**Product**
A driverless low-lift pallet truck. It enters a pallet with two forks, raises it just clear of the floor and carries it.

**Who needs it**
- Warehouses and small factories with repeated pallet runs and few drivers.
- They buy from dealers, who commission and service the truck with hand tools.

**Load and pallets**
- 1,500 kg, centred 600 mm from the pallet's near end; up to 1,600 mm tall with the pallet.
- Open-bottomed pallets, 1,200 mm long. Openings are 100 mm high and clear from 80 to 355 mm each side of the centre line.
- Forks must not stick out beyond the far end.
- Raise the forks at least 100 mm, in 4 s or less.

**Travel**
- At least 1.2 m/s loaded, on level indoor floors with steps up to 5 mm.
- Emergency stop within 1.5 m at full load.
- Find its way with a full-height load on board.
- 6 hours' mixed work per charge; customers' chargers are 48 V.

**Size and mass**
- At most 2,500 mm long and 850 mm wide; must pass a 2,100 mm doorway.
- At most 450 kg with its battery.

**People**
- A walking person can take over by hand. The handle stands a 400 N pull.
- A 200 N push at the highest point leaves no lasting bend.
- ISO 3691-4 for driverless trucks; ISO 13854 for gaps that close on fingers.
- Two people can change the battery, which weighs 40 kg at most.

**Making it**
- 200 a year.
- We are a sheet-metal and welding shop. Our mill takes work up to 600 mm, so whole frames cannot be machined after welding.
- Any injection moulds are bought outside, and must be small and open straight.

## Design

## What 1.5 t does inside a 100 mm opening

Forks 85 mm high leave 15 mm to enter. They are 180 wide and 685 over both, so 12.5 mm is free at each outer side. Their tips end about 44 mm short of the pallet's far end.

I put load rollers 910 mm ahead of the body's front wall and the drive wheel 470 mm behind it. The pallet stops 38 mm ahead of that wall, so the load's centre lies at 638. The rollers carry 14.7 kN × 1,108 / 1,380 = 11.8 kN, or 5.9 kN a fork.

| Choice | Alternative | Why it loses |
|---|---|---|
| Rollers under the forks | Counterweight behind a front axle | 1,500 kg × 0.64 m over a 0.7 m arm asks about 1,370 kg; the limit is 450 |
| Rods that pull the rollers down | Rods that push | A 19 mm bar 989 long buckles at π²EI/L² = 13.7 kN; the load asks 36 |
| Front half raised on levers and links | Forks on vertical rails | The rails would take the rods' pull as side load; pins and plates do it without machined tracks |
| Hydraulic cylinder | Plain lifting screw | 19.3 kN × 40 mm/s at 30 % efficiency asks 2.6 kW |
| One steered drive wheel | Two wheels steered by speed | They share the grip, and a hand-steered truck needs both controlled together |

## Pulling the rollers down

In each fork a rocker carries a bogie with two 80 mm rollers. With the forks down, the roller force acts 175 mm from the rocker's pivot and the rod only 28.4 mm: 5.9 × 175 / 28.4 = 36 kN. The forks' own weight brings it to about 38 kN. It falls as the forks rise.

- **Rod:** 42CrMo4, M20 x 1.5 rolled on both ends. 38,000 N / 272 mm² = 140 MPa. One thread is left-hand, so turning the bar levels the fork.
- **Rocker pivot:** a 20 mm pin in two greased bimetal bushes, 15 long. The rod's 38 kN and the roller's 5.9 across it make 38.5 kN: 38,500 / (2 × 20 × 15) = 64 MPa, of the 140 they bear.
- **Fork:** a 4.76 mm S355 channel. The rod pulls below its centroid and bends it. At the deck slot near x = -612 this is 36 kN × 32 mm = 1.15 kN m, less about 0.5 from the load, giving some 120 MPa. The webs deepen to 15 mm above the floor beside the rocker. The pivot blocks' weld toes are estimated at 150 MPa, still to be tested.

## Keeping the front half level

Two lower levers on a torsion tube and two upper links form a parallelogram between the halves. The battery rises too, adding 30 kg to the lift.

Cylinder and forks both travel 120 mm, so the cylinder pushes the weight it raises: about 1,680 kg × 9.81 = 16.5 kN, or an estimated 19.3 with pin friction. A 50 mm bore at 130 bar gives 24.2 kN after seal losses. A 4.7 L/min pack moves it at 40 mm/s.

The halves swing 15 mm apart during the lift. Their side walls start 25 mm apart, a finger's room, and never come nearer. Where the rising half passes the console arms and top cover, safety edges stop the truck.

## One wheel that drives, steers and brakes

- **Drive:** rolling at 2 % asks 1,890 × 9.81 × 0.02 = 371 N, or 43 N m at the 230 mm wheel. The 0.9 kW motor through 24.5:1 gives 64 N m rated, at 1.4 m/s.
- **Steering:** turning on the spot under 6 kN asks about 0.6 × 6,000 × 0.075 / 4 = 68 N m. The 400 W servo, 35:1 gearbox and 100/18 gears give 190, through ±90°. A four-point slewing ring carries the wheel's load.
- **Brake:** 9 N m × 24.5 = 220 N m, or 1.9 kN at the floor. That stops 1,890 kg from 1.4 m/s in about 1 m.
- **Floor contact:** two sprung castors give 8 mm, so the drive wheel keeps its load. The bogies rock over a 10 mm step.

The slewing ring's seat and the steering gearbox's bore set the gear centres. The welded frame does not fit the mill, so both are cut in a loose deck plate, 279 × 492, which is then bolted under a welded ledge.

## Seeing over the load, and being taken over by hand

A 50.8 mm square mast puts the navigation lidar's window above 1,780 mm. A raised 1,600 mm load reaches at most 1,720. A 200 N push at the top gives 34 MPa at the mast's cable ports and about 115 in its foot.

Two scanners and a contact strip guard the drive end. A sprung flap and fork-tip sensors follow the pallet.

The tiller turns ±55° and the wheel follows by wire. A 600 N gas spring stands it upright, and so brakes the truck when the hand lets go. Cold and worn, it still gives an estimated 12.7 × 600 / 500 = 15.2 N m against the 11.3 that the tiller asks; a 500 N one would pull more lightly by hand, but its 12.7 leaves little to spare. Folded down, a 400 N push 324 mm from the hinge puts 400 × 324 / 19.8 = 6.5 kN on its stop. The hardened 8 mm pin there also carries the gas spring, and is estimated at 520 MPa. The grips screw to a steel yoke, so the plastic head carries none of that.

## What the welding shop makes

| Pieces | Material | Process and what it asks |
|---|---|---|
| Forks, load and drive ribs, levers, cylinder lugs, drive deck | S355 | Laser, some folded; holes near bends drilled afterwards, pivots reamed after welding |
| Shells, guard, console frame, brackets | S235 | Laser and bend; generous inside radii |
| Beams, mast, stem, grips | S355, S235 | Sawn or bent tube |
| Main pins, rods, gears | 42CrMo4 | Turned; pins ground, threads rolled, gears hobbed |
| Stool, tiller housing, lidar plate | Aluminium 6061-T6 | Turned or laser cut |
| Heat plate | Aluminium 5052-H32 | Folded |
| Large covers | ABS | Vacuum formed with draft, then routed; one-sided moulds suit 200 a year |
| Tiller head shells; thumb wheels | PA6-GF30; ABS | Moulded, for their inner seats and bosses; no sliding cores |

Motors, gearboxes, wheels, castors, cylinder, power pack, battery, sensors and controls are bought.

## Leads across moving joints

Battery leads cross between the halves in a hanging loop. Motor, brake and encoder leads make nine slack quarter turns about the steering axis and gain or lose one. Mast leads run inside the tube. The hose's tied bend has a 75 mm radius.

## Building and servicing

1. Weld the frames, ream the pivots from jigs before the shells close them in, then coat.
2. Press in the bushes; build the bogies, rods and levers.
3. Bolt in the finished deck, then the castors, drive unit and hydraulics.
4. Join the halves with four pins and the cylinder's pin; level the forks.
5. Fit electrics, guard, battery, covers, mast, console and tiller.

Frame pins have puller threads. The battery lifts out ahead of the console once its lid, leads and two clamps are off. Dealers do this, the greasing and the forks' levelling with hand tools.

## Verdict on the brief

| Target | Result |
|---|---|
| 1,500 kg at 600 mm | Met by calculation; to be tested is the fatigue of the welds and of the pin in the rod's eye, which bends most: 19 kN × 20.9 mm / 785 mm³ = 506 MPa, of the 750 at which quenched and tempered 42CrMo4 yields |
| Pallet fit, no overhang | Met: 85 high, 685 over forks, 44 mm short |
| 100 mm in 4 s | Met: 120 mm in 3 s at rated flow |
| 1.2 m/s | Met drive end first: 1.4 m/s; missed forks first, where it is held to 0.3 until scanners cover that way |
| Stop within 1.5 m | About 1 m calculated on the brake alone; the motor's ramp, reaction time and the wheel's grip to be tested |
| 5 mm steps | Missed from a standstill at full load: a square step asks 5.9 kN × √(40² − 35²) / 35 = 3.3 kN at the front rollers, and the drive gives 190 / 0.115 = 1.65 at its peak. Crossing at speed to be tested, and the truck's program must make it back off from a step that halts it and take it with a run; the bogies rock over 10 and the castors give 8 |
| View over a 1,600 mm load | Met |
| 6 h, 48 V | 48 V met, but whether customers' chargers suit lithium cells has to be asked; 46 Ah allows 368 W on average, run time to be tested |
| Size | Met: 2,230 × 768 × 1,858 mm |
| 450 kg | Estimated 390; to be weighed |
| 400 N on the handle | Estimated safe, with the stop's pin at 520 MPa and 50 HRC steel yielding at some 1,300; to be tested |
| 200 N at the top | Mast and foot met by calculation, at 34 MPa of S235's 235 and 115 of S355's 355; the top deck under them to be tested |
| Two-person battery | Met: 30 kg, two handles |
| ISO 13854 | Between the side walls met, with 25 mm; safety edges guard the arms and top cover. Missed under the rising half: its forks come down to 15 mm from the floor and its side walls to 22, and nothing there senses a finger or toe |
| ISO 3691-4 | Not met while no scanner covers fork-first travel or the sinking half; to be tested once they are fitted |
| 200 a year | The processes suit it: the welded parts need no press tools, and the moulds open straight; the shop's hours per truck have to be worked out |

Weak spots, all still open:
- No scanner covers fork-first travel, so it is held to 0.3 m/s, and the truck's program must run all but the short way to and from a pallet, and the backing off from a step, drive end first. Two more safety scanners must cover fork-first travel and keep the raised half from coming down while anyone is within reach of it; where they fit inside 850 mm of width, and still see past a pallet as it sinks, has to be worked out.
- The raised rod passes about 2 mm under the fork's deck. What weld error and the loaded fork's bend leave of that has to be worked out; if too little, the deck's slot at the heel must grow longer.

The two further scanners and the truck's driving program are not in the model that follows. The truck can't be released to you until they are fitted, and until they, the tiller's gas spring, the run-up at steps and the drive-end-first routes are all tried.

design.py (build123d, millimetres) builds the pieces and their assembly, and ends with product, the parts list, where each made piece names the folder of its shop programs. Its other words: bodies: what moves as one, the first standing still; joins: how the copies of a body hold; joints: a tree, each at 0 in the pose drawn; stops: copies that meet at the end of a range; loops: pins that close a linkage; couples: gears, screws, belts and cables; followers: pushed along until they touch; rolls: how it runs on the floor; springs: their two ends; cables: drawn only; order: each copy with the way it comes from, and how far; show: about six seconds of the product at work; along: threaded on before the wire is fixed; carries: the load of its use; yearly: how many are made in a year; spec: the ratings, loads, sizes and flows of such a product; drives: what moves each axis; tools: tool points with their payload; unit: two parts of one bought reducer or screw. Part 1 of 6:

FILE: design.py
"""Driverless low-lift pallet truck, 1.5 t, 48 V.

x runs from the fork tips to the guard, with x = 0 on the wall that faces the load; left is +y.
Frame plates are drawn at their x and z in the truck, about their own middle plane.
"""
import math
from functools import cache

from build123d import *


# Sheet and plate, and their inside bend radii
THIN, SHEET, PLATE, MID, THICK, HEAVY = 1.9, 3.04, 4.76, 7.94, 9.53, 15.88
TUBE_WALL, MAST_WALL, BEAM_WALL = 3, 4, 4.8
BEND = {THIN: 2, SHEET: 3.5, PLATE: 6, MID: 10}
CLEAR = {3: 3.4, 4: 4.5, 5: 5.5, 6: 6.6, 8: 9, 10: 11, 12: 13.5}  # clearance holes
GROMMETS = {8: (5, MID), 10: (7, MAST_WALL), 12: (8, PLATE), 30: (24, PLATE), 35: (31, MAST_WALL)}  # hole: bore and panel
PITCH = {3: 0.5, 4: 0.7, 5: 0.8, 6: 1, 8: 1.25, 10: 1.5, 12: 1.75, 20: 2.5}

# Forks: they enter the 100 mm openings of an open-bottomed ISO 6780 pallet, and cross no bottom boards; the skirts reach lower than the linkage
FORK_TOP, FORK_BOTTOM, SKIRT_BOTTOM = 85, 30, 15
OVER_FORKS, FORK_W = 685, 180
FORK_Y = (OVER_FORKS - FORK_W) / 2
FORK_UNDER = FORK_TOP - PLATE
TIP_X, TAPER_X, HEEL_X = -1190, -1080, 165
TIP_W, TIP_BOTTOM = 104, 33
TIP_WINDOW_Z, TIP_WINDOW_Y, TIP_WINDOW, BEZEL = 62, 17, (24, 20, 3), (82, 36, 4)
TIP_SCREWS = [(y, TIP_WINDOW_Z + z) for y in (-35, 35) for z in (-12, 12)]
DECK_SLOTS_X, ROLLER_WINDOW = (-673, -612), (164, 100)  # the window lets a bogie rock over a 10 mm step in the floor
DUCT, DUCT_WALL, DUCT_Z, DUCT_FROM, DUCT_TO = 12.7, 1.2, 71, -1020, 20  # a grease gun reaches the rocker pin under it
DUCT_Y = FORK_Y - FORK_W / 2 - DUCT / 2
HEEL_LAND, HEEL_TOP = 6, 176

# Lift linkage, as (x, z) with the forks lowered
LIFT, PAYLOAD = 120, 1500
ROCKER_PIVOT, ROCKER_EYE, ROCKER_TUBE, BOGIE_PIVOT = (-735, 62), (-757, 33), (-797, 43), (-910, 40)
ROCKER_R = 17
LEVER_PIVOT, LEVER_EYE, LEVER_ANCHOR, LEVER_TUBE = (270, 43), (232, 60), (400, 108), (285, 95)
LINK_RISE = 502
LINK_PIVOT, LINK_ANCHOR = (LEVER_PIVOT[0], LEVER_PIVOT[1] + LINK_RISE), (LEVER_ANCHOR[0], LEVER_ANCHOR[1] + LINK_RISE)
LINK_SPACER = (325, 572)
RAM_X, RAM_FOOT_Z, RAM_HEAD_Z = 232, 200, 535
RAM_CLOSED = RAM_HEAD_Z - RAM_FOOT_Z  # the piston bottoms with the forks down, and meets the gland with them up
PIN, BUSH_OD, PIN_PLAY, SPRING_PIN, DOWEL_PRESS = 20, 23, 0.04, 6, 0.02
ROD_PITCH = 1.5  # the bar is the rolling blank of M20 x 1.5
ROD_D, ROD_THREAD, ROD_FLATS, ROD_FLATS_AT, ROD_FLATS_L, FLATS_R = 19.05, 60, 17, 376, 24, 7.9375
ROD_EYE, ROD_EYE_NOSE = (63.5, 31.75, 92), 19.5
ROD_EYE_TAIL, ROD_EYE_W = ROD_EYE[0] - ROD_EYE_NOSE, ROD_EYE[2]
ROD_SPAN = math.dist(ROCKER_EYE, LEVER_EYE)
ROD_SLOPE = math.degrees(math.atan2(LEVER_EYE[1] - ROCKER_EYE[1], LEVER_EYE[0] - ROCKER_EYE[0]))
ROD_END_REACH, ROD_START = 77, 18
ROD_STOP = round(ROD_SPAN - ROD_END_REACH + 28)
TORSION_D, LINK_SPACER_D, ROCKER_TUBE_D, BOSS_D = 44.45, 19.05, 28.575, 37
ROLLER_D, ROLLER_W, ROLLER_HUB, ROLLER_SPREAD = 80, 70, 75, 52
# Middle planes, from the centre line of a fork
BOSS_W, SIDE_PLAY, THRUST_WASHER = 25, 1.75, (22, 38, 1.5)  # washers locate the left pivots and the right link's anchor; the others float, and take up the weldments' error
LEVER_GAP = BOSS_W + 2 * SIDE_PLAY
LEVER_U = (LEVER_GAP + HEAVY) / 2
RIB_U = LEVER_GAP / 2 + HEAVY + SIDE_PLAY + THICK / 2
BOGIE_U = (ROLLER_HUB + MID) / 2
ROCKER_U = 46.5 + HEAVY / 2
BLOCK_U = 63 + HEAVY / 2
DOUBLER, DOUBLER_HALF, DOUBLER_TOP, DOUBLER_BOTTOM, DOUBLER_NOTCH = 6.35, 65, 73, 21, 26  # it stays below the fork's bend
DOUBLER_U = FORK_W / 2 - PLATE - DOUBLER / 2
PIVOT_GRIP, ANCHOR_GRIP, BOGIE_GRIP = 2 * RIB_U + THICK, 2 * LEVER_U + HEAVY, 2 * ROCKER_U + HEAVY
KEEPER_R, KEEPER_D, KEEPER_L, KEEPER_SLOT = 15, 4, 12, 4.763
FLAG_HEAD, PULLER = (34, 4), (8, 12, 17)  # the puller hole: thread, its depth and the drill's
SWITCH_GAP, SWITCH_L, SWITCH_NUT = 2, 50, 4
# The three pivots that carry a rod's pull, 38 kN at most, run in greased bimetal bushes: 64 MPa at the rocker, 38 at its eye and 50 at the lever, of the 140 that these bear
GREASE_HOLE, GREASE_SEAT, EYE_BUSH_L = 3, (6, 8, 18), 25  # a nipple's seat: thread, its depth and the drill's
EYE_BUSH_U, PIVOT_GREASE_DEEP = (ROD_EYE_W - EYE_BUSH_L) / 2, 65

# Load half
BODY_W, BODY_BOTTOM, FRONT_TOP, SIDE_TOP = 730, 22, 780, 812
BODY_Y = BODY_W / 2
BODY_IN = BODY_Y - PLATE
FINGER_ROOM, DRIVE_START = 25, 287  # ISO 13854
LOAD_END = DRIVE_START - FINGER_ROOM  # the side walls swing 15 apart as the forks rise, and never come nearer than this
VENTS = (((72, 745), (169, 759)), ((67, 717), (152, 728)), ((62, 692), (139, 702)))
RELIEF_Z, RELIEF_FROM, RELIEF_TO, RELIEF_RUN = 44, 185, 365, 40  # the side walls' lower edge rises about the seam
SEAM_FROM, SEAM_TO, SEAM_STEP, SEAM_TOP = 215, 325, 3, 809
CHARGE_SOCKET = (144, 432)
ISOLATOR = (144, 475)  # in the left wall
BATTERY, BATTERY_X = (120, 400, 394), 72  # it lifts straight out in front of the console
BATTERY_PEGS = [(BATTERY_X + x, y) for x, y in ((-40, -150), (-40, 150), (40, -150), (40, 130))]  # one is offset, so the pack seats one way round only
PAD_X, PAD_D, PAD_H, PAD_SQUEEZE, CLAMP_X, CLAMP_Y, CLAMP_SCREW_Y = 118, 20, 5, 1, 183, 120, 18
TRAY_Z, TRAY_BACK = 105, HEEL_X
TRAY_FLOOR = TRAY_Z + PLATE
TRAY_TOP = TRAY_FLOOR + BATTERY[2] + PAD_H - PAD_SQUEEZE
HUB, HUB_HOLES = (-130, 300), (110, 30)
BEAM_W, BEAM_H, BEAM_Z = 50.8, 76.2, 570
BEAM_HALF = FORK_Y - RIB_U - THICK / 2
RIB_TOP = BEAM_Z + BEAM_H + 8
END_SWITCH_X, END_SWITCH_Y, STRAP_SEAT = 228, -FORK_Y - PIVOT_GRIP / 2 - SWITCH_GAP, 10
END_SWITCHES_Z = (RIB_TOP + 2, RIB_TOP + LIFT - 2)  # the right rib's top edge passes each 2 before its end of the stroke
PANEL_W, PANEL_DEEP, PANEL_BOTTOM, PANEL_TOP = 392, 30, 92, 759
PANEL_SCREWS = [(y, 132 + 200 * k) for y in (-117, 117) for k in range(4)]
STOP_W, STOP_DEEP, STOP_Y, STOP_BOTTOM, STOP_TOP = 76.2, 38.1, 286, 117, 313
FLAP_PIVOT, FLAP_ANGLE, FLAP_PUSHED = (-12, 236), 17.5, 2
FLAP_W, FLAP_FACE, CARRIER_W, FLAP_END = 90, -12, 79, -165
FLAP_SCREWS = [(y, z) for y in (-24, 24) for z in (-8, -135)]
FLAP_SPRING_Z, FLAP_SPRING_L, FLAP_SPRING_D, FLAP_SPRING_WIRE = 197, 35.3, 10, 1.3
FLAP_SWITCH, FLAP_SWITCH_GAP, FLAP_TAB_Y, FLAP_PORT = (-13, 150), 2, -60, (-106, 96)
FLAP_SWITCH_Y = -CARRIER_W / 2 - FLAP_SWITCH_GAP
LID_BOTTOM, LID_END, LID_CUP, LID_CUP_FLOOR, LID_POST = 770, 195, (130, 287), 822, 50
LID_WALL, TOP_WALL, REAR_WALL, CONSOLE_WALL = 3, 3, 3, 3
LID_SEAT = 3.25  # the floors of the lid's cups stretch least
LID_TAB_Z = LID_CUP_FLOOR - LID_SEAT - LID_POST
LID_DROP, LID_BACK = 10, ((LID_END + 1, 730), (LID_END - 3, 855))  # between its shoulders the lid lies lower; the line of its back wall
APRON_Y, APRON_BOTTOM, APRON_LAP = (BODY_IN - 4, 215), 700, 30  # half widths below and inside the lid

# Drive half
REAR_X, CORNER_R, SKIRT_TOP = 650, 110, 272
COVER_Y, COVER_TOP, COVER_EDGE, COVER_DRAFT, COVER_START = 358, 856, 30, 1.5, 204
COVER_SCREW = (453, 668)
STEER_X, WHEEL_D, WHEEL_W = 470, 230, 75
WHEEL_Z = WHEEL_D / 2
CROSS_W, CROSS_H, CROSS_WALL, CROSS_R, CROSS_BACK, CROSS_Z = 50.8, 152.4, MID, 12, 330, 245
CROSS_FRONT, CROSS_TOP = CROSS_BACK - CROSS_W, CROSS_Z + CROSS_H
DECK_Z, DECK_END, ROOF_TOP = 328, 610, 798
DECK_PILOT, PILOT_PLAY, GEARBOX_SPIGOT, SPIGOT_PLAY = 2, 0.16, 60, 0.04
DECK_BOTTOM = DECK_Z - DECK_PILOT
DECK_TOP, ROOF_Z = DECK_BOTTOM + HEAVY, ROOF_TOP - MID
SIDE_WINDOWS = ((112, 55, 36), (208, 48, 18))  # z, length and height, at the lever's anchor
DECK_HALF = FORK_Y - THICK / 2
DECK_PLAY, DECK_PORT, LEDGE_X, LEDGE_Y, LEDGE_END = 1.5, (535, -175), 362, 205, 551
DECK_SCREWS = [(x, s * y) for x, y in ((348, 100), (348, 226), (420, 226), (538, 226)) for s in (1, -1)]
CASTOR_X, CASTOR_Y, CASTOR_H, CASTOR_HOLES, CASTOR_D, CASTOR_TRAIL = REAR_X - CORNER_R, BODY_Y - CORNER_R, 176, 80, 100, 35
CASTOR_HEAD_Z, CASTOR_PIVOT, CASTOR_SPRING, CASTOR_SPRING_L = CASTOR_H - 26, (34, 72), (-38, 109), 41
CASTOR_PAD_Z = CASTOR_H + SHEET
PACK_X, PACK_Y, PACK_Z, PACK_BOLT_X = 485, 187, 500, 30
TANK_R, FILLER_D, FILLER_Z, FILLER_OUT, FILLER_TOP, OIL_MARKS = 56, 22, -53, 92, -28, (-70, -88)  # from the pack's axis and screws
GUARD_Y, GUARD_END, GUARD_R, GUARD_BOTTOM, GUARD_TOP = 330, 1020, 160, 70, 220
GUARD_BOLTS_Y, GUARD_BOLTS_Z, GUARD_FLANGE_TOP, GUSSET_Y, GUSSET_END = (-200, 0, 200), (105, 162), 178, 217, 830
GUARD_BOLTS = [(y, z) for y in GUARD_BOLTS_Y for z in GUARD_BOLTS_Z]
BUMPER_FROM, BUMPER_Z, BUMPER_H, BUMPER_T = 700, 100, 28, 16
BUMPER_SIDE_X, BUMPER_REAR_Y, GUARD_PORT = 780, 100, (-140, 200)
SCANNER_AT, SCANNER_AIM, SCANNER_HOLES, SCAN_HEIGHT = (905, 248), 60, (70, 124), 50  # one in each corner of the guard
SCANNER_Z = GUARD_BOTTOM + PLATE
SCAN_Z, SCAN_SLOT, SCAN_PILLAR = SCANNER_Z + SCAN_HEIGHT, 18, 60  # the beam lies below ISO 3691-4's lying test piece (200) and a pallet's deck (144)

# Steering and traction
MODULE, RING_TEETH, PINION_TEETH, BACKLASH = 2.5, 100, 18, 0.15
PINION_Y = -MODULE * (RING_TEETH + PINION_TEETH) / 2
GEARBOX_TOP, RING_FACE, SLEW_Z, SLEW_H = 280, 20, 303, 25
SLEW_BORE, SLEW_SPLIT, SLEW_OD, SLEW_INNER_PCD, SLEW_OUTER_PCD, SLEW_SCREWS = 90, 147.5, 210, 112, 187, 12
PINION_Z, PINION_FACE, PINION_BORE = 278, 24, 19
STEER_STOP_R, STEER_STOP_ANGLE, STEER_MOTOR_HOLES = 112, 96, 70
HOME_ANGLE, HOME_Z, HOME_BRACKET_R, HOME_SCREWS = 120, DECK_TOP + 16, 110, [(130, -17), (130, 17)]
STOOL_D, STOOL_BORE, STOOL_FLOOR, MOTOR_Z, MOTOR_PCD, MOTOR_TOP = 152, 128, 8, 365, 140, 535
LAYSHAFT_Y, HELICAL_RATIO, BEVEL_RATIO, STEER_REDUCTION = 72, 3.5, 7, 35
WHEEL_PCD, BRAKE_PCD, BRAKE_L, ENCODER_PCD = 80, 112, 57.4, 68

# Heat plate: (y, z) of each unit and its screw pattern
HEAT_X, HEAT_HALF, HEAT_TOP, HEAT_FOOT, HEAT_BEND = 553, 235, 690, DECK_END, 12
HEAT_FACE = HEAT_X + MID
HEAT_SCREWS = [(590, y) for y in (-190, -120, 120, 190)]
POWER_UNITS = {"Traction drive": ((130, 600), (160, 130)), "Steering drive": ((-140, 615), (120, 100)), "Converter": ((-160, 440), (100, 60)),
               "Fuse block": ((175, 430), (70, 50)), "Main contactor": ((70, 430), (66, 40)), "Pump contactor": ((-35, 430), (66, 40))}

# Console
ARM_Y, ARM_BOLT_X, ARM_BOLTS_Z = BODY_Y + SHEET, 375, (602, 673, 744)
CONSOLE_Y, CONSOLE_FRONT, CONSOLE_FACET, CONSOLE_BACK, CONSOLE_BOTTOM, CONSOLE_TOP = 384, 137, 147, 273, 992, 1205
ARM_TOP = 1006  # rim, floor and flanges all stay 25 above the raised lid, a finger's room by ISO 13854
ARM_EDGE, TRIP_EDGE_L, TRIP_EDGE_H, TRIP_EDGE_IN = ((160, 934), (340, 775)), 215, 10, 10
COVER_TRIP_L, COVER_TRIP_Z = 660, 842
CONSOLE_CHAMFER = 54
CHASSIS_Y, CHASSIS_FRONT, CONSOLE_POST = 373, 160, 120
CHASSIS_FACE, CHASSIS_FLOOR = CONSOLE_FACET + CONSOLE_WALL + CONSOLE_POST, ARM_TOP + PLATE
CHASSIS_BACK = CHASSIS_FACE + PLATE
CHASSIS_SCREWS = [(x, y) for x in (185, 245) for y in (-332, 332)]
CONSOLE_POSTS = [(y, 1186) for y in (-290, 290)]
SCREEN, SCREEN_HOLES = (152, 1106), (250, 120)
SAFETY, SAFETY_HOLES, SAFETY_DEEP, SOCKET_PITCH = (-142, 1109), (110, 130), 30, 26  # five by four M12 sockets face the cover
FUSES, FUSES_HOLES = (-46, 1150), (16, 80)
BOARD, BOARD_SIZE, BOARD_HOLES, BOARD_POST, BOARD_T = (-270, 1110), (110, 80), (100, 70), 10, 1.6
BOARD_PLUGS = {"supply": (-25, -30), "signals": (15, -30), "head lamp": (-36, 30), "spot lamp": (-22, 30), "horn": (-8, 30), "left strip": (12, 30), "right strip": (33, 30)}
COMPUTER, COMPUTER_HOLES = (200, 215), (40, 200)
RADIO, RADIO_HOLES = (195, -240), (30, 110)
HORN, HORN_HOLES = (195, -110), (30, 70)
KEY_SWITCH, KEY_SWITCH_DEEP = (-235, 1175), 40
STOP_BUTTON, GAUGE, TOP_POSTS = (265, 260), (265, -260), [(x, s * y) for x, y in ((345, 180), (230, 150)) for s in (1, -1)]
BUTTON_Z, BUTTON_HOLE = COVER_TOP - TOP_WALL - 0.5, 42

# Mast
MAST_X, MAST, MAST_TOP = 235, 50.8, 1727
MAST_BOTTOM, MAST_THROAT = ROOF_TOP + THICK, (40, 42, 8)  # the loom passes deck and foot
MAST_SCREWS = [(MAST_X + x, y) for x in (-16, 16) for y in (-48, 48)]
HOOD_FRONT, HOOD_Y, HOOD_BOTTOM, HOOD_TOP = 176, 50, 1669, MAST_TOP + MID
LIDAR_X, LIDAR_Z, LIDAR_D, LIDAR_H, LIDAR_STUDS, LIDAR_PCD = 228, 1758, 100, 100, 84, 70
HEAD_LAMP_Z, REAR_CAMERA, SPOT_Z, SPOT_SCREWS_Z = 1697, (282, 1700), 1627, (1568, 1584)
STRIP_SCREWS_Z, STRIP_BANDS, STRIP_CABLE_Z = (1318, 1551), (1326, 1376, 1460, 1543), 1400
CAMERA_Z, CAMERA_SCREW_Z, CAMERA_SCREW_Y, LOWER_PORT, FRONT_PORT, UPPER_PORT = 1312, 1340, 12, 1035, 1096, 1150

# Tiller; the stem's own frame has its origin on the hinge and z along the stem
TILLER_X, TILLER_HINGE_Z, TILLER_LEAN = 405, 1025, 6
HOUSING_TOP, HOUSING_D, HOUSING_FLANGE, HOUSING_PCD, SWIVEL_STOP_R = 876, 88, 126, 108, 33
SWIVEL = 55  # this leaves a finger's room between grip and console; the wheel follows by wire, to 90 degrees
SPINDLE_D, SPINDLE_TOP, SPINDLE_END, SPINDLE_SHANK = 76, 950, 764, 24.98
SPINDLE_SEAT, BEARING_SEAT = 25.01, 46.98  # for 6005 bearings: the upper one sits on a k5 seat, the lower one floats
SENSOR_SCREW_Z, DIMPLE = ROOF_Z - 22, (3.1, 1.2)
DETENT_R, DETENT_SEAT, DETENT_NOSE_Z, DETENT_THREAD = 31, 3.6, HOUSING_TOP + 0.65, 18
STEM_DEEP, STEM_W, STEM_WALL, STEM_R, STEM_CUT, STEM_MITRE, STEM_TOP = 63.5, 50.8, 4.8, 7, -20, 55, 275
TILLER_LUG_Y = 26 + PLATE / 2
TILLER_GRIP = 2 * TILLER_LUG_Y + PLATE
CROSS_PIN_D = 8  # the stem's two stops; the gas spring stands on the one that it folds down onto
GAS_FOOT, GAS_HEAD, GAS_OPEN = (15.5, -19.8), (-8, 119), 145
GAS_ROD, GAS_TUBE, GAS_STROKE = 8, 19, 35
MITRE_NORMAL = (math.sin(math.radians(STEM_MITRE)), -math.cos(math.radians(STEM_MITRE)))
TILLER_STOP = (-18 + CROSS_PIN_D / 2 * MITRE_NORMAL[0], STEM_CUT - 18 * math.tan(math.radians(STEM_MITRE)) + CROSS_PIN_D / 2 * MITRE_NORMAL[1])
TILLER_FOLD = 69
TILLER_SWITCH = (-36, -6)  # from the hinge; the stem's tail covers it from 20 to 57 degrees, and outside these the truck brakes
HEAD_BOTTOM, HEAD_TOP, HEAD_FRONT, HEAD_BACK, HEAD_WALL, HEAD_EDGE, HEAD_DRAFT = 128, 392, -38, 59, 3, 13, 2
HEAD_OUTLINE = ((36, HEAD_BOTTOM, 17), (47, 150, 30), (102, 198, 30), (42, 262, 70), (36, HEAD_TOP, 17))  # y, z and radius of each corner
HEAD_SCREWS_Z = {-1: (143, 165), 1: (143, 165, 262)}  # front shell, back shell
HEAD_BOSSES = [(y, 222) for y in (-42, 42)]
THUMB_Z, THUMB_Y, THUMB_W, THUMB_D, THUMB_WALL, THUMB_SEAT, ROCKER_SWITCH_Z = 333, 42, 22, 52, 2.5, 21, 296
THUMB_OFFSET, THUMB_WING = 4, 32  # the wheel lies off centre toward its wing, and clears the grip by 4 or more
HORN_BUTTON_Z, BELLY_TRAVEL = 292, 4
GRIP_X, GRIP_D, GRIP_WALL, GRIP_HOLE, GRIP_R, GRIP_REACH = 42, 28.575, 2.5, 29, 45, 203
GRIP_ENDS, GRIP_SCREW_IN, GRIP_NECK, GRIP_DROOP, GRIP_SLOPE = ((2, 324), (30, 190)), 10, 55, 10, 35
SPIGOT_D, SPIGOT_L, PLUG_L = 23.2, 80, 30
YOKE_OUTLINE = ((53, 178, 5), (53, 202, 5), (34, 208, 4), (34, 284, 20), (30, 336, 6))  # y, z and radius of each corner

X, Y, Z = Vector(1, 0, 0), Vector(0, 1, 0), Vector(0, 0, 1)
SIDES = (1, -1)
UP = (Align.CENTER, Align.CENTER, Align.MIN)
DOWN = (Align.CENTER, Align.CENTER, Align.MAX)


# ---------------------------------------------------------------- features that many pieces share

def facing(point, way):
    """A place whose z points along way; its x is the truck's x, or y on a wall that looks along x."""
    way = Vector(way).normalized()
    across = Y if abs(way.X) > 0.7 else X
    return Location(Plane(origin=point, x_dir=across - way * across.dot(way), z_dir=way))


def at_y(xz, y=0):
    return Vector(xz[0], y, xz[1])


def ring_of(pcd, count, start=0):
    return [(pcd / 2 * math.cos(a), pcd / 2 * math.sin(a)) for a in (math.radians(start + 360 * k / count) for k in range(count))]


def grid_of(size, centre=(0, 0)):
    return [(centre[0] + i * size[0] / 2, centre[1] + j * size[1] / 2) for i in (-1, 1) for j in (-1, 1)]


def contour(*corners, mode=Mode.ADD):
    """A polygon in the open sketch; a third number rounds that corner."""
    with BuildSketch() as shape:
        Polygon(*[c[:2] for c in corners], align=None)
        for c in corners:
            if len(c) > 2:
                fillet(shape.vertices().sort_by_distance((c[0], c[1], 0))[0], c[2])
    add(shape.sketch, mode=mode)


def folded(points, t, radius=None):
    """The section of a bent strip in the open sketch: one face follows the points, the metal lies to their left."""
    radius = radius or BEND[t]
    path = [Vector(p) for p in points]
    lefts = [Z.cross((b - a).normalized()) for a, b in zip(path, path[1:])]
    near, far = [points[0]], [tuple(path[0] + lefts[0] * t)[:2]]
    for p, a, b in zip(path[1:], lefts, lefts[1:]):
        turns_left = a.cross(b).Z > 0
        q = p + (a + b) * (t / (1 + a.dot(b)))
        near.append((p.X, p.Y, radius + t * turns_left))
        far.append((q.X, q.Y, radius + t * (not turns_left)))
    contour(*near, points[-1], tuple(path[-1] + lefts[-1] * t)[:2], *far[::-1])


def belt(*bosses, mode=Mode.ADD):
    """The outline round bosses (x, y, radius), listed anticlockwise, in the open sketch."""
    pairs = list(zip(bosses, bosses[1:] + bosses[:1]))
    ways = [math.atan2(b[1] - a[1], b[0] - a[0]) - math.acos((a[2] - b[2]) / math.dist(a[:2], b[:2])) for a, b in pairs]
    rim = lambda boss, way: (boss[0] + boss[2] * math.cos(way), boss[1] + boss[2] * math.sin(way))
    with BuildSketch() as shape:
        with BuildLine():
            for (a, b), way, then in zip(pairs, ways, ways[1:] + ways[:1]):
                Line(rim(a, way), rim(b, way))
                ThreePointArc(rim(b, way), rim(b, way + (then - way) % math.tau / 2), rim(b, then))
        make_face()
    add(shape.sketch, mode=mode)


def openings(d, *centres):
    with Locations(*centres):
        Circle(d / 2, mode=Mode.SUBTRACT)


def window(centre, w, h, r):
    with Locations(centre):
        RectangleRounded(w, h, r, mode=Mode.SUBTRACT)


def drill(d, depth, places, sink=0, point=False):
    """Holes down from each place, with a 90 degree countersink of that diameter, and the drill's point if blind."""
    with Locations(*places):
        Cylinder(d / 2, depth, align=DOWN, mode=Mode.SUBTRACT)
        if sink:
            Cone(d / 2, sink / 2, (sink - d) / 2, align=DOWN, mode=Mode.SUBTRACT)
        if point:
            with Locations((0, 0, -depth)):
                Cone(0, d / 2, 0.3 * d, align=DOWN, mode=Mode.SUBTRACT)


def block(x, y, z, mode=Mode.ADD):
    """A box between the limits x, y and z."""
    with Locations((sum(x) / 2, sum(y) / 2, sum(z) / 2)):
        Box(abs(x[1] - x[0]), abs(y[1] - y[0]), abs(z[1] - z[0]), mode=mode)


def barrel(d, start, way, length, mode=Mode.ADD):
    with Locations(facing(start, way)):
        Cylinder(d / 2, length, align=UP, mode=mode)


def turned(*profile, mode=Mode.ADD):
    """A profile of (diameter, z) revolved about z."""
    with BuildSketch(Plane.XZ) as section:
        Polygon(*[(d / 2, z) for d, z in profile], align=None)
    revolve(section.sketch, Axis.Z, mode=mode)


def tube_section(w, h, wall, r):
    RectangleRounded(w, h, r)
    RectangleRounded(w - 2 * wall, h - 2 * wall, r - wall, mode=Mode.SUBTRACT)


def toothed(teeth):
    """Involute teeth of 20 degrees in the open sketch, one tooth on +x."""
    pitch = MODULE * teeth / 2
    base, tip, root = pitch * math.cos(math.radians(20)), pitch + MODULE, pitch - 1.25 * MODULE
    involute = lambda r: math.sqrt(r * r / base**2 - 1) - math.acos(base / r)
    half = lambda r: (math.pi * MODULE / 2 - BACKLASH) / (2 * pitch) + involute(pitch) - involute(max(r, base))
    low = max(root, base)
    spot = lambda r, side, turn=0: (r * math.cos(turn + side * half(r)), r * math.sin(turn + side * half(r)))
    with BuildLine() as tooth:
        for side in (-1, 1):
            ThreePointArc(spot(low, side), spot((low + tip) / 2, side), spot(tip, side))
            if root < low:
                Line(spot(root, side), spot(low, side))
        RadiusArc(spot(tip, -1), spot(tip, 1), -tip)
        RadiusArc(spot(root, 1), spot(root, -1, math.tau / teeth), -root)
    add(Face(Wire([edge.rotate(Axis.Z, 360 * k / teeth) for k in range(teeth) for edge in tooth.edges()])))


# ---------------------------------------------------------------- forks and load frame

@cache
def make_left_fork():
    half = FORK_W / 2
    with BuildPart() as fork:
        with BuildSketch(Plane.YZ.offset(TAPER_X)):
            folded([(half, 0), (half, FORK_TOP), (-half, FORK_TOP), (-half, 0)], PLATE)
        extrude(amount=HEEL_X - TAPER_X)
        with BuildSketch(Plane.XZ):  # the webs deepen into skirts beside the rocker
            contour((TAPER_X, TIP_BOTTOM), (-800, SKIRT_BOTTOM), (-690, SKIRT_BOTTOM, 60), (-620, FORK_BOTTOM, 60), (HEEL_X, FORK_BOTTOM), (HEEL_X, 0), (TAPER_X, 0))
            with Locations(ROCKER_PIVOT):
                Circle(12)
        extrude(amount=half, both=True, mode=Mode.SUBTRACT)
        with BuildSketch(Plane.XZ):  # inner web: the tip cable's way out, and a look at the front axle and the rod
            with Locations((BOGIE_PIVOT[0] - ROLLER_SPREAD, 44)):
                Circle(12)
            with Locations((DUCT_FROM - 25, 56)):
                SlotOverall(44, 12)
            with Locations((-381, 50)):
                SlotOverall(60, 20)
        extrude(amount=half, mode=Mode.SUBTRACT)
        with BuildSketch(Plane.XY.offset(FORK_TOP)):
            with Locations((BOGIE_PIVOT[0], 0)):
                RectangleRounded(*ROLLER_WINDOW, 10)
            with Locations(*[(x, 0) for x in DECK_SLOTS_X]):
                RectangleRounded(24, 80, 5)
            with Locations(*[(x, s * ROCKER_U) for x in (ROCKER_PIVOT[0], ROCKER_EYE[0]) for s in SIDES]):
                Circle(6)  # a punch reaches the rocker's spring pins, and oil its eye
            with Locations((HEEL_X, 0)):
                RectangleRounded(2 * (HEEL_X - 8), 50, 8)  # the rod rises through here
        extrude(amount=-PLATE, mode=Mode.SUBTRACT)
    return fork.part


@cache
def make_right_fork():
    with BuildPart() as fork:
        add(make_left_fork())
        mirror(about=Plane.XZ, mode=Mode.REPLACE)
    return fork.part


TIP_PLAN = [(TAPER_X, FORK_W / 2), (TIP_X, TIP_W / 2), (TIP_X, -TIP_W / 2), (TAPER_X, -FORK_W / 2)]


@cache
def make_tip_deck():
    with BuildPart() as deck:
        with BuildSketch():
            contour(TIP_PLAN[0], *[(*p, BEND[PLATE] + PLATE) for p in TIP_PLAN[1:3]], TIP_PLAN[3])
        extrude(amount=PLATE)
    return deck.part


@cache
def make_tip_nose():
    ends = [tuple(Vector(a) + (Vector(b) - Vector(a)).normalized() * 1.7)[:2] for a, b in (TIP_PLAN[:2], TIP_PLAN[:1:-1])]
    with BuildPart() as nose:
        with BuildSketch(Plane.XY.offset(TIP_BOTTOM)):
            folded([ends[0], *TIP_PLAN[1:3], ends[1]], PLATE)
        extrude(amount=FORK_UNDER - TIP_BOTTOM)
        with BuildSketch(Plane.YZ.offset(TIP_X)):
            with Locations(*[(s * TIP_WINDOW_Y, TIP_WINDOW_Z) for s in SIDES]):
                RectangleRounded(*TIP_WINDOW)
        extrude(amount=PLATE, mode=Mode.SUBTRACT)
        drill(CLEAR[4], PLATE, [facing((TIP_X, y, z), -X) for y, z in TIP_SCREWS])
    return nose.part


@cache
def make_tip_bezel():
    """It frames the sensor's two eyes, and takes the knocks."""
    with BuildPart() as bezel:
        with BuildSketch(Plane.YZ.offset(TIP_X)):
            with Locations((0, TIP_WINDOW_Z)):
                RectangleRounded(*BEZEL)
            for s in SIDES:
                window((s * TIP_WINDOW_Y, TIP_WINDOW_Z), *TIP_WINDOW)
            openings(CLEAR[4], *TIP_SCREWS)
        extrude(amount=-THIN)
    return bezel.part


@cache
def make_wiring_tube():
    with BuildPart() as tube:
        with BuildSketch(Plane.YZ.offset(DUCT_FROM)):
            tube_section(DUCT, DUCT, DUCT_WALL, 2)
        extrude(amount=DUCT_TO - DUCT_FROM)
    return tube.part


@cache
def make_pivot_block():  # its cheek also keeps the eye pin in, over the rocker's whole swing
    x, z = ROCKER_PIVOT
    with BuildPart() as plate:
        with BuildSketch(Plane.XZ):
            contour((x - 55, FORK_UNDER), (x - 55, z + 4, 8), (x - 40, SKIRT_BOTTOM, 10), (x + 18, SKIRT_BOTTOM, 10), (x + 55, z + 4, 8), (x + 55, FORK_UNDER))
            openings(BUSH_OD, ROCKER_PIVOT)
        extrude(amount=HEAVY / 2, both=True)
    return plate.part


@cache
def make_pivot_doubler():
    """Welded to a fork's web, and the pivot block to it, so that the rod's pull enters the web.
    The block is also welded to the deck, round its ends and along its inner side, with no bead beside the rocker's boss"""
    x, z = ROCKER_PIVOT
    front, rear = x - DOUBLER_HALF, x + DOUBLER_HALF
    with BuildPart() as plate:
        with BuildSketch(Plane.XZ):
            contour((front, DOUBLER_TOP), (front, z, 8), (front + 12, DOUBLER_BOTTOM, 8), (rear - 30, DOUBLER_BOTTOM, 8), (rear, z, 8), (rear, DOUBLER_TOP))
            with Locations((x, DOUBLER_TOP)):  # the reamer and the rocker pin pass
                SlotCenterToCenter(2 * (DOUBLER_TOP - z), DOUBLER_NOTCH, rotation=90, mode=Mode.SUBTRACT)
        extrude(amount=DOUBLER / 2, both=True)
    return plate.part


@cache
def make_load_shell():
    corner = BEND[PLATE] + PLATE + 1
    with BuildPart() as shell:
        with BuildSketch():
            folded([(LOAD_END, BODY_Y), (0, BODY_Y), (0, -BODY_Y), (LOAD_END, -BODY_Y)], PLATE)
        extrude(amount=SIDE_TOP)
        with BuildSketch(Plane.XZ):
            contour((0, FORK_TOP), (corner, FORK_TOP), (corner, BODY_BOTTOM, 5), (RELIEF_FROM, BODY_BOTTOM, 20), (RELIEF_FROM + RELIEF_RUN, RELIEF_Z, 20),
                    (LOAD_END, RELIEF_Z, 5), (LOAD_END, 778, 10), (219, SIDE_TOP, 10), (135, SIDE_TOP, 400), (corner, FRONT_TOP), (0, FRONT_TOP))
            for a, b in VENTS:
                SlotCenterPoint((Vector(a) + Vector(b)) / 2, b, 9, mode=Mode.SUBTRACT)
        extrude(amount=BODY_Y, both=True, mode=Mode.INTERSECT)
        block((0, PLATE), (DUCT - DUCT_Y, DUCT_Y - DUCT), (FORK_BOTTOM, FORK_TOP))  # the wall comes down between the forks
        drill(42.5, PLATE, [facing(at_y(CHARGE_SOCKET, -BODY_Y), -Y)])
        drill(42.5, PLATE, [facing(at_y(ISOLATOR, BODY_Y), Y)])
        drill(CLEAR[5], PLATE, [facing((0, y, z), -X) for y, z in PANEL_SCREWS])
        drill(4, PLATE, [facing((0, 0, FLAP_SPRING_Z), -X)])
        drill(12, PLATE, [facing((0, *FLAP_PORT), -X)])  # the flap switch's lead
    return shell.part


@cache
def make_battery_tray():
    with BuildPart() as tray:
        with BuildSketch(Plane.XZ):
            folded([(PLATE + 7, TRAY_Z), (TRAY_BACK, TRAY_Z), (TRAY_BACK, TRAY_TOP - PLATE), (CLAMP_X + 15, TRAY_TOP - PLATE)], PLATE)
        extrude(amount=BODY_IN, both=True)
        with BuildSketch(Plane.YZ):  # the wall narrows, to let the cables by; the top flange lies between the ribs
            for s in SIDES:
                contour((s * 400, 180), (s * 300, 180, 10), (s * 300, 470, 10), (s * (BEAM_HALF - 4), 470, 10), (s * (BEAM_HALF - 4), 600), (s * 400, 600))
        extrude(amount=LOAD_END, mode=Mode.SUBTRACT)
        drill(13, PLATE, [Pos(x, y, TRAY_FLOOR) for x, y in BATTERY_PEGS])
        drill(5, PLATE, [Pos(CLAMP_X, s * CLAMP_Y + k * CLAMP_SCREW_Y, TRAY_TOP) for s in SIDES for k in SIDES])
        drill(4, PLATE, [facing((TRAY_BACK, y, z), X) for y, z in grid_of(HUB_HOLES, HUB)])
    return tray.part


def keepers(*pivots):
    """Where the spring pins stand that keep the flag pins from turning."""
    return [(x - KEEPER_R, z) for x, z in pivots]


@cache
def make_load_rib():
    with BuildPart() as rib:
        with BuildSketch(Plane.XZ):
            contour((PLATE, FORK_TOP), (HEEL_X, FORK_TOP), (HEEL_X, 22, 5), (296, 20, 25), (296, 70, 24), (255, 70, 6), (255, 130, 40), (222, 200, 60), (222, 440, 60),
                    (332, 490, 25), (332, 595, 25), (268, RIB_TOP, 10), (TRAY_BACK, RIB_TOP, 10), (TRAY_BACK, TRAY_Z), (PLATE, TRAY_Z))
            openings(PIN, LEVER_PIVOT, LINK_PIVOT)
            openings(24, LEVER_EYE)  # the rod's pin goes in through here
            openings(KEEPER_D, *keepers(LEVER_PIVOT, LINK_PIVOT))
        extrude(amount=THICK / 2, both=True)
    return rib.part


@cache
def make_heel_plate():
    """It closes a fork's end from rib to web and laps the tray's wall, so that the heel's moment passes in the plane of plates"""
    rib, web, low = RIB_U + THICK / 2, FORK_W / 2 + HEEL_LAND, FORK_BOTTOM - 4
    with BuildPart() as plate:
        with BuildSketch(Plane.YZ):
            contour((rib, low), (web, low, 5), (web, HEEL_TOP, 25), (rib, HEEL_TOP))
        extrude(amount=THICK / 2, both=True)
    return plate.part


@cache
def make_lift_beam():
    with BuildPart() as beam:
        with BuildSketch(Plane.XZ):
            tube_section(BEAM_W, BEAM_H, BEAM_WALL, 7)
        extrude(amount=BEAM_HALF, both=True)
        drill(7, BEAM_WALL, [Pos(0, 150, -BEAM_H / 2) * Rot(180, 0, 0)])  # vent
    return beam.part


@cache
def make_beam_lug():
    with BuildPart() as lug:
        with BuildSketch(Plane.XZ):
            contour((-22, BEAM_Z - RAM_HEAD_Z), (-22, -22, 21), (22, -22, 21), (22, BEAM_Z - RAM_HEAD_Z))
            openings(PIN, (0, 0))
            openings(KEEPER_D, *keepers((0, 0)))
        extrude(amount=HEAVY / 2, both=True)
    return lug.part


@cache
def make_stop_rib():
    with BuildPart() as rib:
        with BuildSketch():
            tube_section(STOP_DEEP, STOP_W, TUBE_WALL, 5)
        extrude(amount=STOP_TOP - STOP_BOTTOM)
    return rib.part


@cache
def make_stop_cap():
    with BuildPart() as cap:
        with BuildSketch():
            RectangleRounded(STOP_DEEP, STOP_W, 5)
        extrude(amount=SHEET)
    return cap.part


@cache
def make_lid_tab():
    with BuildPart() as tab:
        with BuildSketch():
            contour((-25, BODY_IN - LID_CUP[1]), (-14, -14, 12), (14, -14, 12), (25, BODY_IN - LID_CUP[1]))
            openings(5, (0, 0))
        extrude(amount=-MID)
    return tab.part


@cache
def make_switch_tab():  # it holds the flap's switch, which trips 15 before a pallet meets the stop ribs
    with BuildPart() as tab:
        with BuildSketch(Plane.XZ):
            contour((-FLAP_SWITCH[0], 13), (-13, 13, 8), (-13, -13, 8), (-FLAP_SWITCH[0], -13))
            openings(12, (0, 0))
        extrude(amount=PLATE / 2, both=True)
    return tab.part


@cache
def make_flap_lug():
    with BuildPart() as lug:
        with BuildSketch(Plane.XZ):
            contour((-FLAP_PIVOT[0], 8), (-8, 8, 7.5), (-8, -8, 7.5), (-FLAP_PIVOT[0], -8))
            openings(6.2, (0, 0))
        extrude(amount=PLATE / 2, both=True)
    return lug.part


@cache
def make_front_panel():
    half, face, turn = PANEL_W / 2, -PANEL_DEEP - THIN, BEND[THIN] + THIN
    with BuildPart() as panel:
        with BuildSketch(Plane.XY.offset(PANEL_BOTTOM)):
            folded([(0, half), (face, half), (face, -half), (0, -half)], THIN)
        extrude(amount=PANEL_TOP - PANEL_BOTTOM - turn - 1)
        with BuildSketch(Plane.XZ):
            folded([(0, PANEL_TOP), (face, PANEL_TOP), (face, PANEL_TOP - 20)], THIN)
        extrude(amount=half - turn - 1, both=True)
        with BuildSketch(Plane.YZ):
            with Locations((0, PANEL_BOTTOM)):
                RectangleRounded(FLAP_W + 8, 2 * (FLAP_PIVOT[1] + 15 - PANEL_BOTTOM), 3)
        extrude(amount=face, mode=Mode.SUBTRACT)
        drill(CLEAR[5], THIN, [facing((face, y, z), -X) for y, z in PANEL_SCREWS])
    return panel.part


@cache
def make_flap_plate():
    with BuildPart() as plate:
        with BuildSketch(Plane.YZ.offset(FLAP_FACE)):
            with Locations((0, (FLAP_END + 3) / 2)):
                RectangleRounded(FLAP_W, 13 - FLAP_END, 3)
            openings(CLEAR[4], *FLAP_SCREWS)
        extrude(amount=-SHEET)
    return plate.part


@cache
def make_flap_carrier():
    """Its tails rest on the wall when the flap is out, its cheeks when a pallet has pushed it in."""
    reach = lambda z, angle: (-FLAP_PIVOT[0] - z * math.sin(math.radians(angle))) / math.cos(math.radians(angle))
    with BuildPart() as carrier:
        with BuildSketch(Plane.XY.offset(FLAP_END)):
            folded([(30, CARRIER_W / 2), (FLAP_FACE, CARRIER_W / 2), (FLAP_FACE, -CARRIER_W / 2), (30, -CARRIER_W / 2)], THIN)
        extrude(amount=30 - FLAP_END)
        with BuildSketch(Plane.XZ):
            contour((FLAP_FACE, 6), (FLAP_FACE, FLAP_END), (reach(FLAP_END, FLAP_PUSHED), FLAP_END), (9, 0), (reach(14, FLAP_ANGLE), 14), (reach(24, FLAP_ANGLE), 24), (-4, 24, 2), (-4, 6))
            openings(6.2, (0, 0))
        extrude(amount=CARRIER_W, both=True, mode=Mode.INTERSECT)
        drill(CLEAR[4], THIN, [facing((FLAP_FACE, y, z), -X) for y, z in FLAP_SCREWS])
        drill(13, THIN, [facing((FLAP_FACE, 0, -44.5), -X)])  # the spring's seat
    return carrier.part


@cache
def make_flap_spring():
    with BuildPart() as spring:
        Cylinder(FLAP_SPRING_D / 2, FLAP_SPRING_L, align=UP)
        Cylinder(FLAP_SPRING_D / 2 - FLAP_SPRING_WIRE, FLAP_SPRING_L, align=UP, mode=Mode.SUBTRACT)
    return spring.part


@cache
def make_battery_clamp():
    with BuildPart() as clamp:
        with BuildSketch():
            contour((PAD_X - 12, -16, 10), (CLAMP_X + 14, -36, 6), (CLAMP_X + 14, 36, 6), (PAD_X - 12, 16, 10))
            openings(CLEAR[5], *[(CLAMP_X, s * CLAMP_SCREW_Y) for s in SIDES])
        extrude(amount=PLATE)
    return clamp.part


# ---------------------------------------------------------------- lift linkage

@cache
def make_lever_plate():
    with BuildPart() as plate:
        with BuildSketch(Plane.XZ):
            belt((*LEVER_EYE, 22), (*LEVER_PIVOT, 22), (*LEVER_ANCHOR, 22), (*LEVER_TUBE, 38))
            openings(PIN, LEVER_EYE, LEVER_ANCHOR)
            openings(KEEPER_D, *keepers(LEVER_ANCHOR))
            openings(BUSH_OD, LEVER_PIVOT)
            openings(TORSION_D + 0.3, LEVER_TUBE)
        extrude(amount=HEAVY / 2, both=True)
        drill(SPRING_PIN, 62, [facing(at_y(LEVER_EYE) - Z * 26, -Z)])
    return plate.part


@cache
def make_torsion_tube():
    with BuildPart() as tube:
        with BuildSketch(Plane.XZ):
            Circle(TORSION_D / 2)
            Circle(TORSION_D / 2 - BEAM_WALL, mode=Mode.SUBTRACT)
        extrude(amount=FORK_Y + ANCHOR_GRIP / 2, both=True)
    return tube.part


@cache
def make_link_plate():
    with BuildPart() as plate:
        with BuildSketch(Plane.XZ):
            belt((*LINK_PIVOT, 22), (*LINK_ANCHOR, 22))
            openings(BUSH_OD, LINK_PIVOT)
            openings(PIN, LINK_ANCHOR)
            openings(KEEPER_D, *keepers(LINK_ANCHOR))
            openings(LINK_SPACER_D + 0.3, LINK_SPACER)
        extrude(amount=HEAVY / 2, both=True)
    return plate.part


@cache
def make_link_spacer():
    with BuildPart() as spacer:
        with BuildSketch(Plane.XZ):
            Circle(LINK_SPACER_D / 2)
        extrude(amount=ANCHOR_GRIP / 2, both=True)
    return spacer.part


@cache
def make_pull_rod():
    """Along z from the middle of its eye. M20 x 1.5 is rolled on both ends, left-handed at the rod end: a sixth of a turn by its flats is 0.5 in length, and 3 at the fork's tip."""
    front, rear = ROD_START + ROD_THREAD, ROD_STOP - ROD_THREAD
    with BuildPart() as rod:
        turned((0, ROD_START), (20, ROD_START), (20, front), (ROD_D, front), (ROD_D, rear), (20, rear), (20, ROD_STOP), (0, ROD_STOP))
        with BuildSketch(Plane.YZ):
            with Locations(*[(s * (ROD_FLATS / 2 + FLATS_R), ROD_FLATS_AT) for s in SIDES]):
                SlotCenterToCenter(ROD_FLATS_L, 2 * FLATS_R, rotation=90)
        extrude(amount=ROD_D, both=True, mode=Mode.SUBTRACT)
    return rod.part


def sleeve_profile(outer, bore, length):
    """A plain sleeve about z = 0, with lead-ins to its bore."""
    end = length / 2
    return [(bore + 1.6, -end), (outer - 1, -end), (outer, 0.5 - end), (outer, end - 0.5), (outer - 1, end), (bore + 1.6, end), (bore, end - 0.8), (bore, 0.8 - end)]


EYE_NIPPLES = [facing((ROD_EYE_TAIL, 0, s * EYE_BUSH_U), X) for s in SIDES]


@cache
def make_rod_eye():
    """A solid block: its bushes lie along z, and the rod screws in along x, between their grease ways."""
    with BuildPart() as eye:
        with Locations((ROD_EYE[0] / 2 - ROD_EYE_NOSE, 0, 0)):
            Box(*ROD_EYE)
        drill(BUSH_OD, ROD_EYE_W / 2, [facing((0, 0, s * ROD_EYE_W / 2), Z * s) for s in SIDES], sink=BUSH_OD + 1.5)
        drill(20, ROD_EYE_TAIL, [facing((ROD_EYE_TAIL, 0, 0), X)])
        drill(*GREASE_SEAT[:2], EYE_NIPPLES)
        drill(5, ROD_EYE_TAIL, EYE_NIPPLES)
    return eye.part


@cache
def make_anchor_boss():
    with BuildPart() as boss:
        turned(*sleeve_profile(BOSS_D, BUSH_OD, BOSS_W))
    return boss.part


@cache
def make_rocker_arm():
    with BuildPart() as arm:
        with BuildSketch(Plane.XZ):
            belt((*BOGIE_PIVOT, 20), (*ROCKER_EYE, ROCKER_R), (*ROCKER_PIVOT, ROCKER_R))
            openings(PIN, ROCKER_PIVOT, ROCKER_EYE)
            openings(BUSH_OD, BOGIE_PIVOT)
        extrude(amount=HEAVY / 2, both=True)
        drill(SPRING_PIN, 70, [facing(at_y(ROCKER_PIVOT) + Z * ROCKER_R, Z)])
    return arm.part


@cache
def make_rocker_tube():
    with BuildPart() as tube:
        with BuildSketch(Plane.XZ):
            Circle(ROCKER_TUBE_D / 2)
            Circle(ROCKER_TUBE_D / 2 - TUBE_WALL, mode=Mode.SUBTRACT)
        extrude(amount=ROCKER_U - HEAVY / 2, both=True)
    return tube.part


@cache
def make_bogie_plate():
    axles = [(s * ROLLER_SPREAD, 0) for s in SIDES]
    with BuildPart() as plate:
        with BuildSketch(Plane.XZ):
            SlotCenterToCenter(2 * ROLLER_SPREAD, 36)
            openings(PIN, (0, 0), *axles)
        extrude(amount=MID / 2, both=True)
        drill(4, 36, [facing(at_y(spot) + Z * 18, Z) for spot in axles])
    return plate.part


# Circlips to DIN 471: groove diameter, groove width, ring thickness, ring width, lug height
CIRCLIPS = {6: (5.7, 0.8, 0.7, 1.3, 2.7), 8: (7.6, 0.9, 0.8, 1.5, 3.2), 10: (9.6, 1.1, 1, 1.8, 3.3), 20: (19, 1.3, 1.2, 2.6, 4), 25: (23.9, 1.3, 1.2, 3, 4.4)}
END_FLOAT = 0.6

# Headed pins: diameter, grip, and whether it is a flag pin, which slides in by hand and has a notch for its keeper and a thread for a puller.
# Plain pins: length, and the cross holes' diameter and place from the middle.
HEADED_PINS = {"Pivot pin": (PIN, PIVOT_GRIP, True), "Anchor pin": (PIN, ANCHOR_GRIP, True), "Bogie pin": (PIN, BOGIE_GRIP, False), "Tiller pin": (10, TILLER_GRIP, False),
               "Tiller cross pin": (CROSS_PIN_D, TILLER_GRIP, False), "Gas spring pin": (6, STEM_W, False), "Flap pin": (6, CARRIER_W, False)}
PLAIN_PINS = {"Rocker pin": (FORK_W - 8, SPRING_PIN, ROCKER_U), "Eye pin": (125, None, None), "Rod pin": (60, SPRING_PIN, LEVER_U), "Roller axle": (90, 4, BOGIE_U)}


def headed_profile(d, grip, flag):
    """The head stands on z = 0; the shank runs down to the circlip's groove and a lead-in."""
    shank, (groove, slot, *_), seat, lead = d - PIN_PLAY, CIRCLIPS[d], -grip - END_FLOAT, min(1, d / 12)
    head, high = FLAG_HEAD if flag else (d + 5, 3) if d > 8 else (d + 3, 2)
    end = seat - slot - (3 if d > 8 else 2)
    return [(0, end), (shank - 2 * lead, end), (shank, end + lead), (shank, seat - slot), (groove, seat - slot), (groove, seat), (shank, seat), (shank, 0), (head, 0), (head, high - 0.5), (head - 1, high), (0, high)]


def plain_profile(length, shank=PIN - PIN_PLAY):
    end = length / 2
    return [(0, -end), (shank - 2, -end), (shank, 1 - end), (shank, end - 1), (shank - 2, end), (0, end)]


@cache
def headed_pin(name):
    with BuildPart() as pin:
        turned(*headed_profile(*HEADED_PINS[name]))
        if HEADED_PINS[name][2]:
            (head, high), (thread, threaded, drilled) = FLAG_HEAD, PULLER
            with BuildSketch():
                SlotCenterPoint((-head / 2, 0), (1 - KEEPER_R, 0), KEEPER_SLOT)
            extrude(amount=high, mode=Mode.SUBTRACT)
            drill(thread, threaded, [Pos(0, 0, high)])
            drill(6.8, drilled, [Pos(0, 0, high)], point=True)
    return pin.part


@cache
def plain_pin(name):
    length, hole, place = PLAIN_PINS[name]
    with BuildPart() as pin:
        turned(*plain_profile(length))
        if hole:
            drill(hole, PIN, [facing((PIN / 2, 0, s * place), X) for s in SIDES])
    return pin.part


# Grease comes out across each pin inside each bush, on the side that carries no load
PIVOT_OUTLETS = [facing((0, PIN / 2, s * (LEVER_U - GREASE_HOLE) - PIVOT_GRIP / 2), Y) for s in SIDES]
ROCKER_OUTLETS = [facing((-PIN / 2, 0, s * BLOCK_U), -X) for s in SIDES]
ROCKER_NIPPLES = [facing((0, 0, s * PLAIN_PINS["Rocker pin"][0] / 2), Z * s) for s in SIDES]


@cache
def make_pivot_pin():
    with BuildPart() as pin:
        add(headed_pin("Pivot pin"))
        drill(6.8, PIVOT_GREASE_DEEP, [Pos(0, 0, FLAG_HEAD[1])], point=True)
        drill(GREASE_HOLE, PIN / 2, PIVOT_OUTLETS)
    return pin.part


def make_anchor_pin():
    return headed_pin("Anchor pin")


def make_bogie_pin():
    return headed_pin("Bogie pin")


def make_tiller_pin():
    return headed_pin("Tiller pin")


@cache
def make_rocker_pin():
    thread, threaded, drilled = GREASE_SEAT
    with BuildPart() as pin:
        add(plain_pin("Rocker pin"))
        drill(thread, threaded, ROCKER_NIPPLES)
        drill(5, drilled, ROCKER_NIPPLES, point=True)
        drill(GREASE_HOLE, PIN / 2, ROCKER_OUTLETS)
    return pin.part


def make_eye_pin():
    return plain_pin("Eye pin")


def make_rod_pin():
    return plain_pin("Rod pin")


def make_roller_axle():
    return plain_pin("Roller axle")


# ---------------------------------------------------------------- drive frame and guard

@cache
def make_drive_shell():
    with BuildPart() as shell:
        with BuildSketch():
            folded([(DRIVE_START, -BODY_Y), (REAR_X, -BODY_Y), (REAR_X, BODY_Y), (DRIVE_START, BODY_Y)], PLATE, CORNER_R - PLATE)
        extrude(amount=SIDE_TOP)
        with BuildSketch(Plane.XZ):
            contour((DRIVE_START, RELIEF_Z, 5), (RELIEF_TO - RELIEF_RUN, RELIEF_Z, 20), (RELIEF_TO, BODY_BOTTOM, 20), (REAR_X, BODY_BOTTOM),
                    (REAR_X, SKIRT_TOP), (433, SKIRT_TOP, 70), (409, SIDE_TOP, 8), (DRIVE_START, SIDE_TOP, 5))
            for z, long, high in SIDE_WINDOWS:  # a puller reaches the lever's pin through the lower one
                window((LEVER_ANCHOR[0], z), long, high, 4)
            openings(CLEAR[10], *[(ARM_BOLT_X, z) for z in ARM_BOLTS_Z])
        extrude(amount=BODY_Y, both=True, mode=Mode.INTERSECT)
        drill(CLEAR[8], PLATE, [facing((REAR_X, y, z), X) for y, z in GUARD_BOLTS])
        drill(30, PLATE, [facing((REAR_X, *GUARD_PORT), X)])  # scanner and bumper cables
    return shell.part


@cache
def make_seam_strip():
    """It laps behind the rising side wall, so that no finger passes between the halves"""
    with BuildPart() as strip:
        with BuildSketch():
            folded([(SEAM_TO, BODY_IN), (DRIVE_START + 6, BODY_IN), (DRIVE_START - 6, BODY_IN - SEAM_STEP), (SEAM_FROM, BODY_IN - SEAM_STEP)], THIN)
        extrude(amount=(SEAM_TOP - RELIEF_Z) / 2, both=True)
    return strip.part


@cache
def make_switch_strap():  # it hangs from the top deck; each end switch is set in its slot
    foot = END_SWITCHES_Z[0] - 22
    with BuildPart() as strap:
        with BuildSketch(Plane.XZ):
            contour((-18, ROOF_Z), (-18, foot, 8), (18, foot, 8), (18, ROOF_Z))
            with Locations(*[(0, z) for z in END_SWITCHES_Z]):
                SlotCenterToCenter(8, 12.5, rotation=90, mode=Mode.SUBTRACT)
        extrude(amount=PLATE / 2, both=True)
    return strap.part


@cache
def make_button_bracket():  # it takes a blow on the stop button to the top deck
    with BuildPart() as bracket:
        with BuildSketch(Plane.YZ):
            folded([(38, ROOF_TOP), (38, BUTTON_Z), (-38, BUTTON_Z), (-38, ROOF_TOP)], SHEET)
        extrude(amount=30, both=True)
        drill(22.3, SHEET, [Pos(0, 0, BUTTON_Z)])
    return bracket.part


@cache
def make_guard_strip():
    with BuildPart() as strip:
        with BuildSketch(Plane.YZ):
            RectangleRounded(2 * GUARD_BOLTS_Y[-1] + 32, 25, 4)
            openings(8, *[(y, 0) for y in GUARD_BOLTS_Y])
        extrude(amount=-THICK)
    return strip.part


@cache
def make_drive_rib():
    foot, low = CASTOR_PAD_Z + THICK, LEVER_ANCHOR[1] - 30
    with BuildPart() as rib:
        with BuildSketch(Plane.XZ):
            contour((370, low, 28), (430, low, 28), (445, foot), (DECK_END, foot), (DECK_END, DECK_TOP + 8, 8), (545, 400, 40), (545, 560, 20), (440, 600, 60), (440, ROOF_Z), (300, ROOF_Z),
                    (372, 710, 40), (372, 480, 40), (CROSS_FRONT - 8, CROSS_TOP + 8, 8), (CROSS_FRONT - 8, CROSS_Z - 8, 8), (CROSS_BACK, CROSS_Z - 8, 30), (370, 205, 20))
            openings(BOSS_D + 0.3, LEVER_ANCHOR, LINK_ANCHOR)
            openings(CLEAR[10], *[(PACK_X + s * PACK_BOLT_X, PACK_Z) for s in SIDES])
            window((500, 262), 130, 70, 25)
            window((412, 410), 74, 70, 20)
            window((PACK_X, PACK_Z + FILLER_Z - 20), FILLER_D + 10, 74, 12)  # the oil filler passes, and the tank's marks show
        extrude(amount=THICK / 2, both=True)
    return rib.part


@cache
def make_cross_beam():
    """A closed section: it takes the cylinder's push and its moment to the ribs, in torsion"""
    with BuildPart() as beam:
        with BuildSketch(Plane.XZ):
            tube_section(CROSS_W, CROSS_H, CROSS_WALL, CROSS_R)
        extrude(amount=DECK_HALF, both=True)
        drill(7, CROSS_WALL, [Pos(0, 150, -CROSS_H / 2) * Rot(180, 0, 0)])  # vent
    return beam.part


@cache
def make_cylinder_lug():  # it embraces the cross beam's front and underside
    back, top = CROSS_BACK - CROSS_R, CROSS_TOP - CROSS_R
    with BuildPart() as lug:
        with BuildSketch(Plane.XZ):
            contour((RAM_X - 24, RAM_FOOT_Z - 24, 22), (RAM_X + 24, RAM_FOOT_Z - 24, 24), (back, CROSS_Z - 14, 8), (back, CROSS_Z), (CROSS_FRONT, CROSS_Z, CROSS_R),
                    (CROSS_FRONT, top), (RAM_X + 32, top, 8), (RAM_X + 32, RAM_FOOT_Z + 48, 25), (RAM_X - 24, RAM_FOOT_Z + 18, 22))
            openings(KEEPER_D, *keepers((RAM_X, RAM_FOOT_Z)))
            openings(PIN, (RAM_X, RAM_FOOT_Z))
        extrude(amount=HEAVY / 2, both=True)
    return lug.part


@cache
def make_deck_ledge():
    """Welded to the cross beam and both ribs; the wheel's load presses the deck up against it"""
    side = [(LEDGE_X, LEDGE_Y, 30), (LEDGE_END, LEDGE_Y, 8), (LEDGE_END, DECK_HALF), (CROSS_BACK, DECK_HALF)]
    with BuildPart() as ledge:
        with BuildSketch():
            contour(*side, *[(x, -y, *r) for x, y, *r in side[::-1]])
        extrude(amount=THICK)
        drill(CLEAR[8], THICK, [Pos(x, y, THICK) for x, y in DECK_SCREWS], sink=18)
    return ledge.part


@cache
def make_home_bracket():  # x runs out from the steering axis
    with BuildPart() as bracket:
        with BuildSketch(Plane.XZ):
            folded([(HOME_BRACKET_R, HOME_Z + 14), (HOME_BRACKET_R, DECK_TOP), (HOME_BRACKET_R + 30, DECK_TOP)], SHEET)
        extrude(amount=26, both=True)
        drill(12, SHEET, [facing((HOME_BRACKET_R, 0, HOME_Z), -X)])
        drill(CLEAR[5], SHEET, [Pos(x, y, DECK_TOP + SHEET) for x, y in HOME_SCREWS])
    return bracket.part


def steer_stop_spots():
    return [(-STEER_STOP_R * math.cos(math.radians(STEER_STOP_ANGLE)), s * STEER_STOP_R * math.sin(math.radians(STEER_STOP_ANGLE))) for s in SIDES]
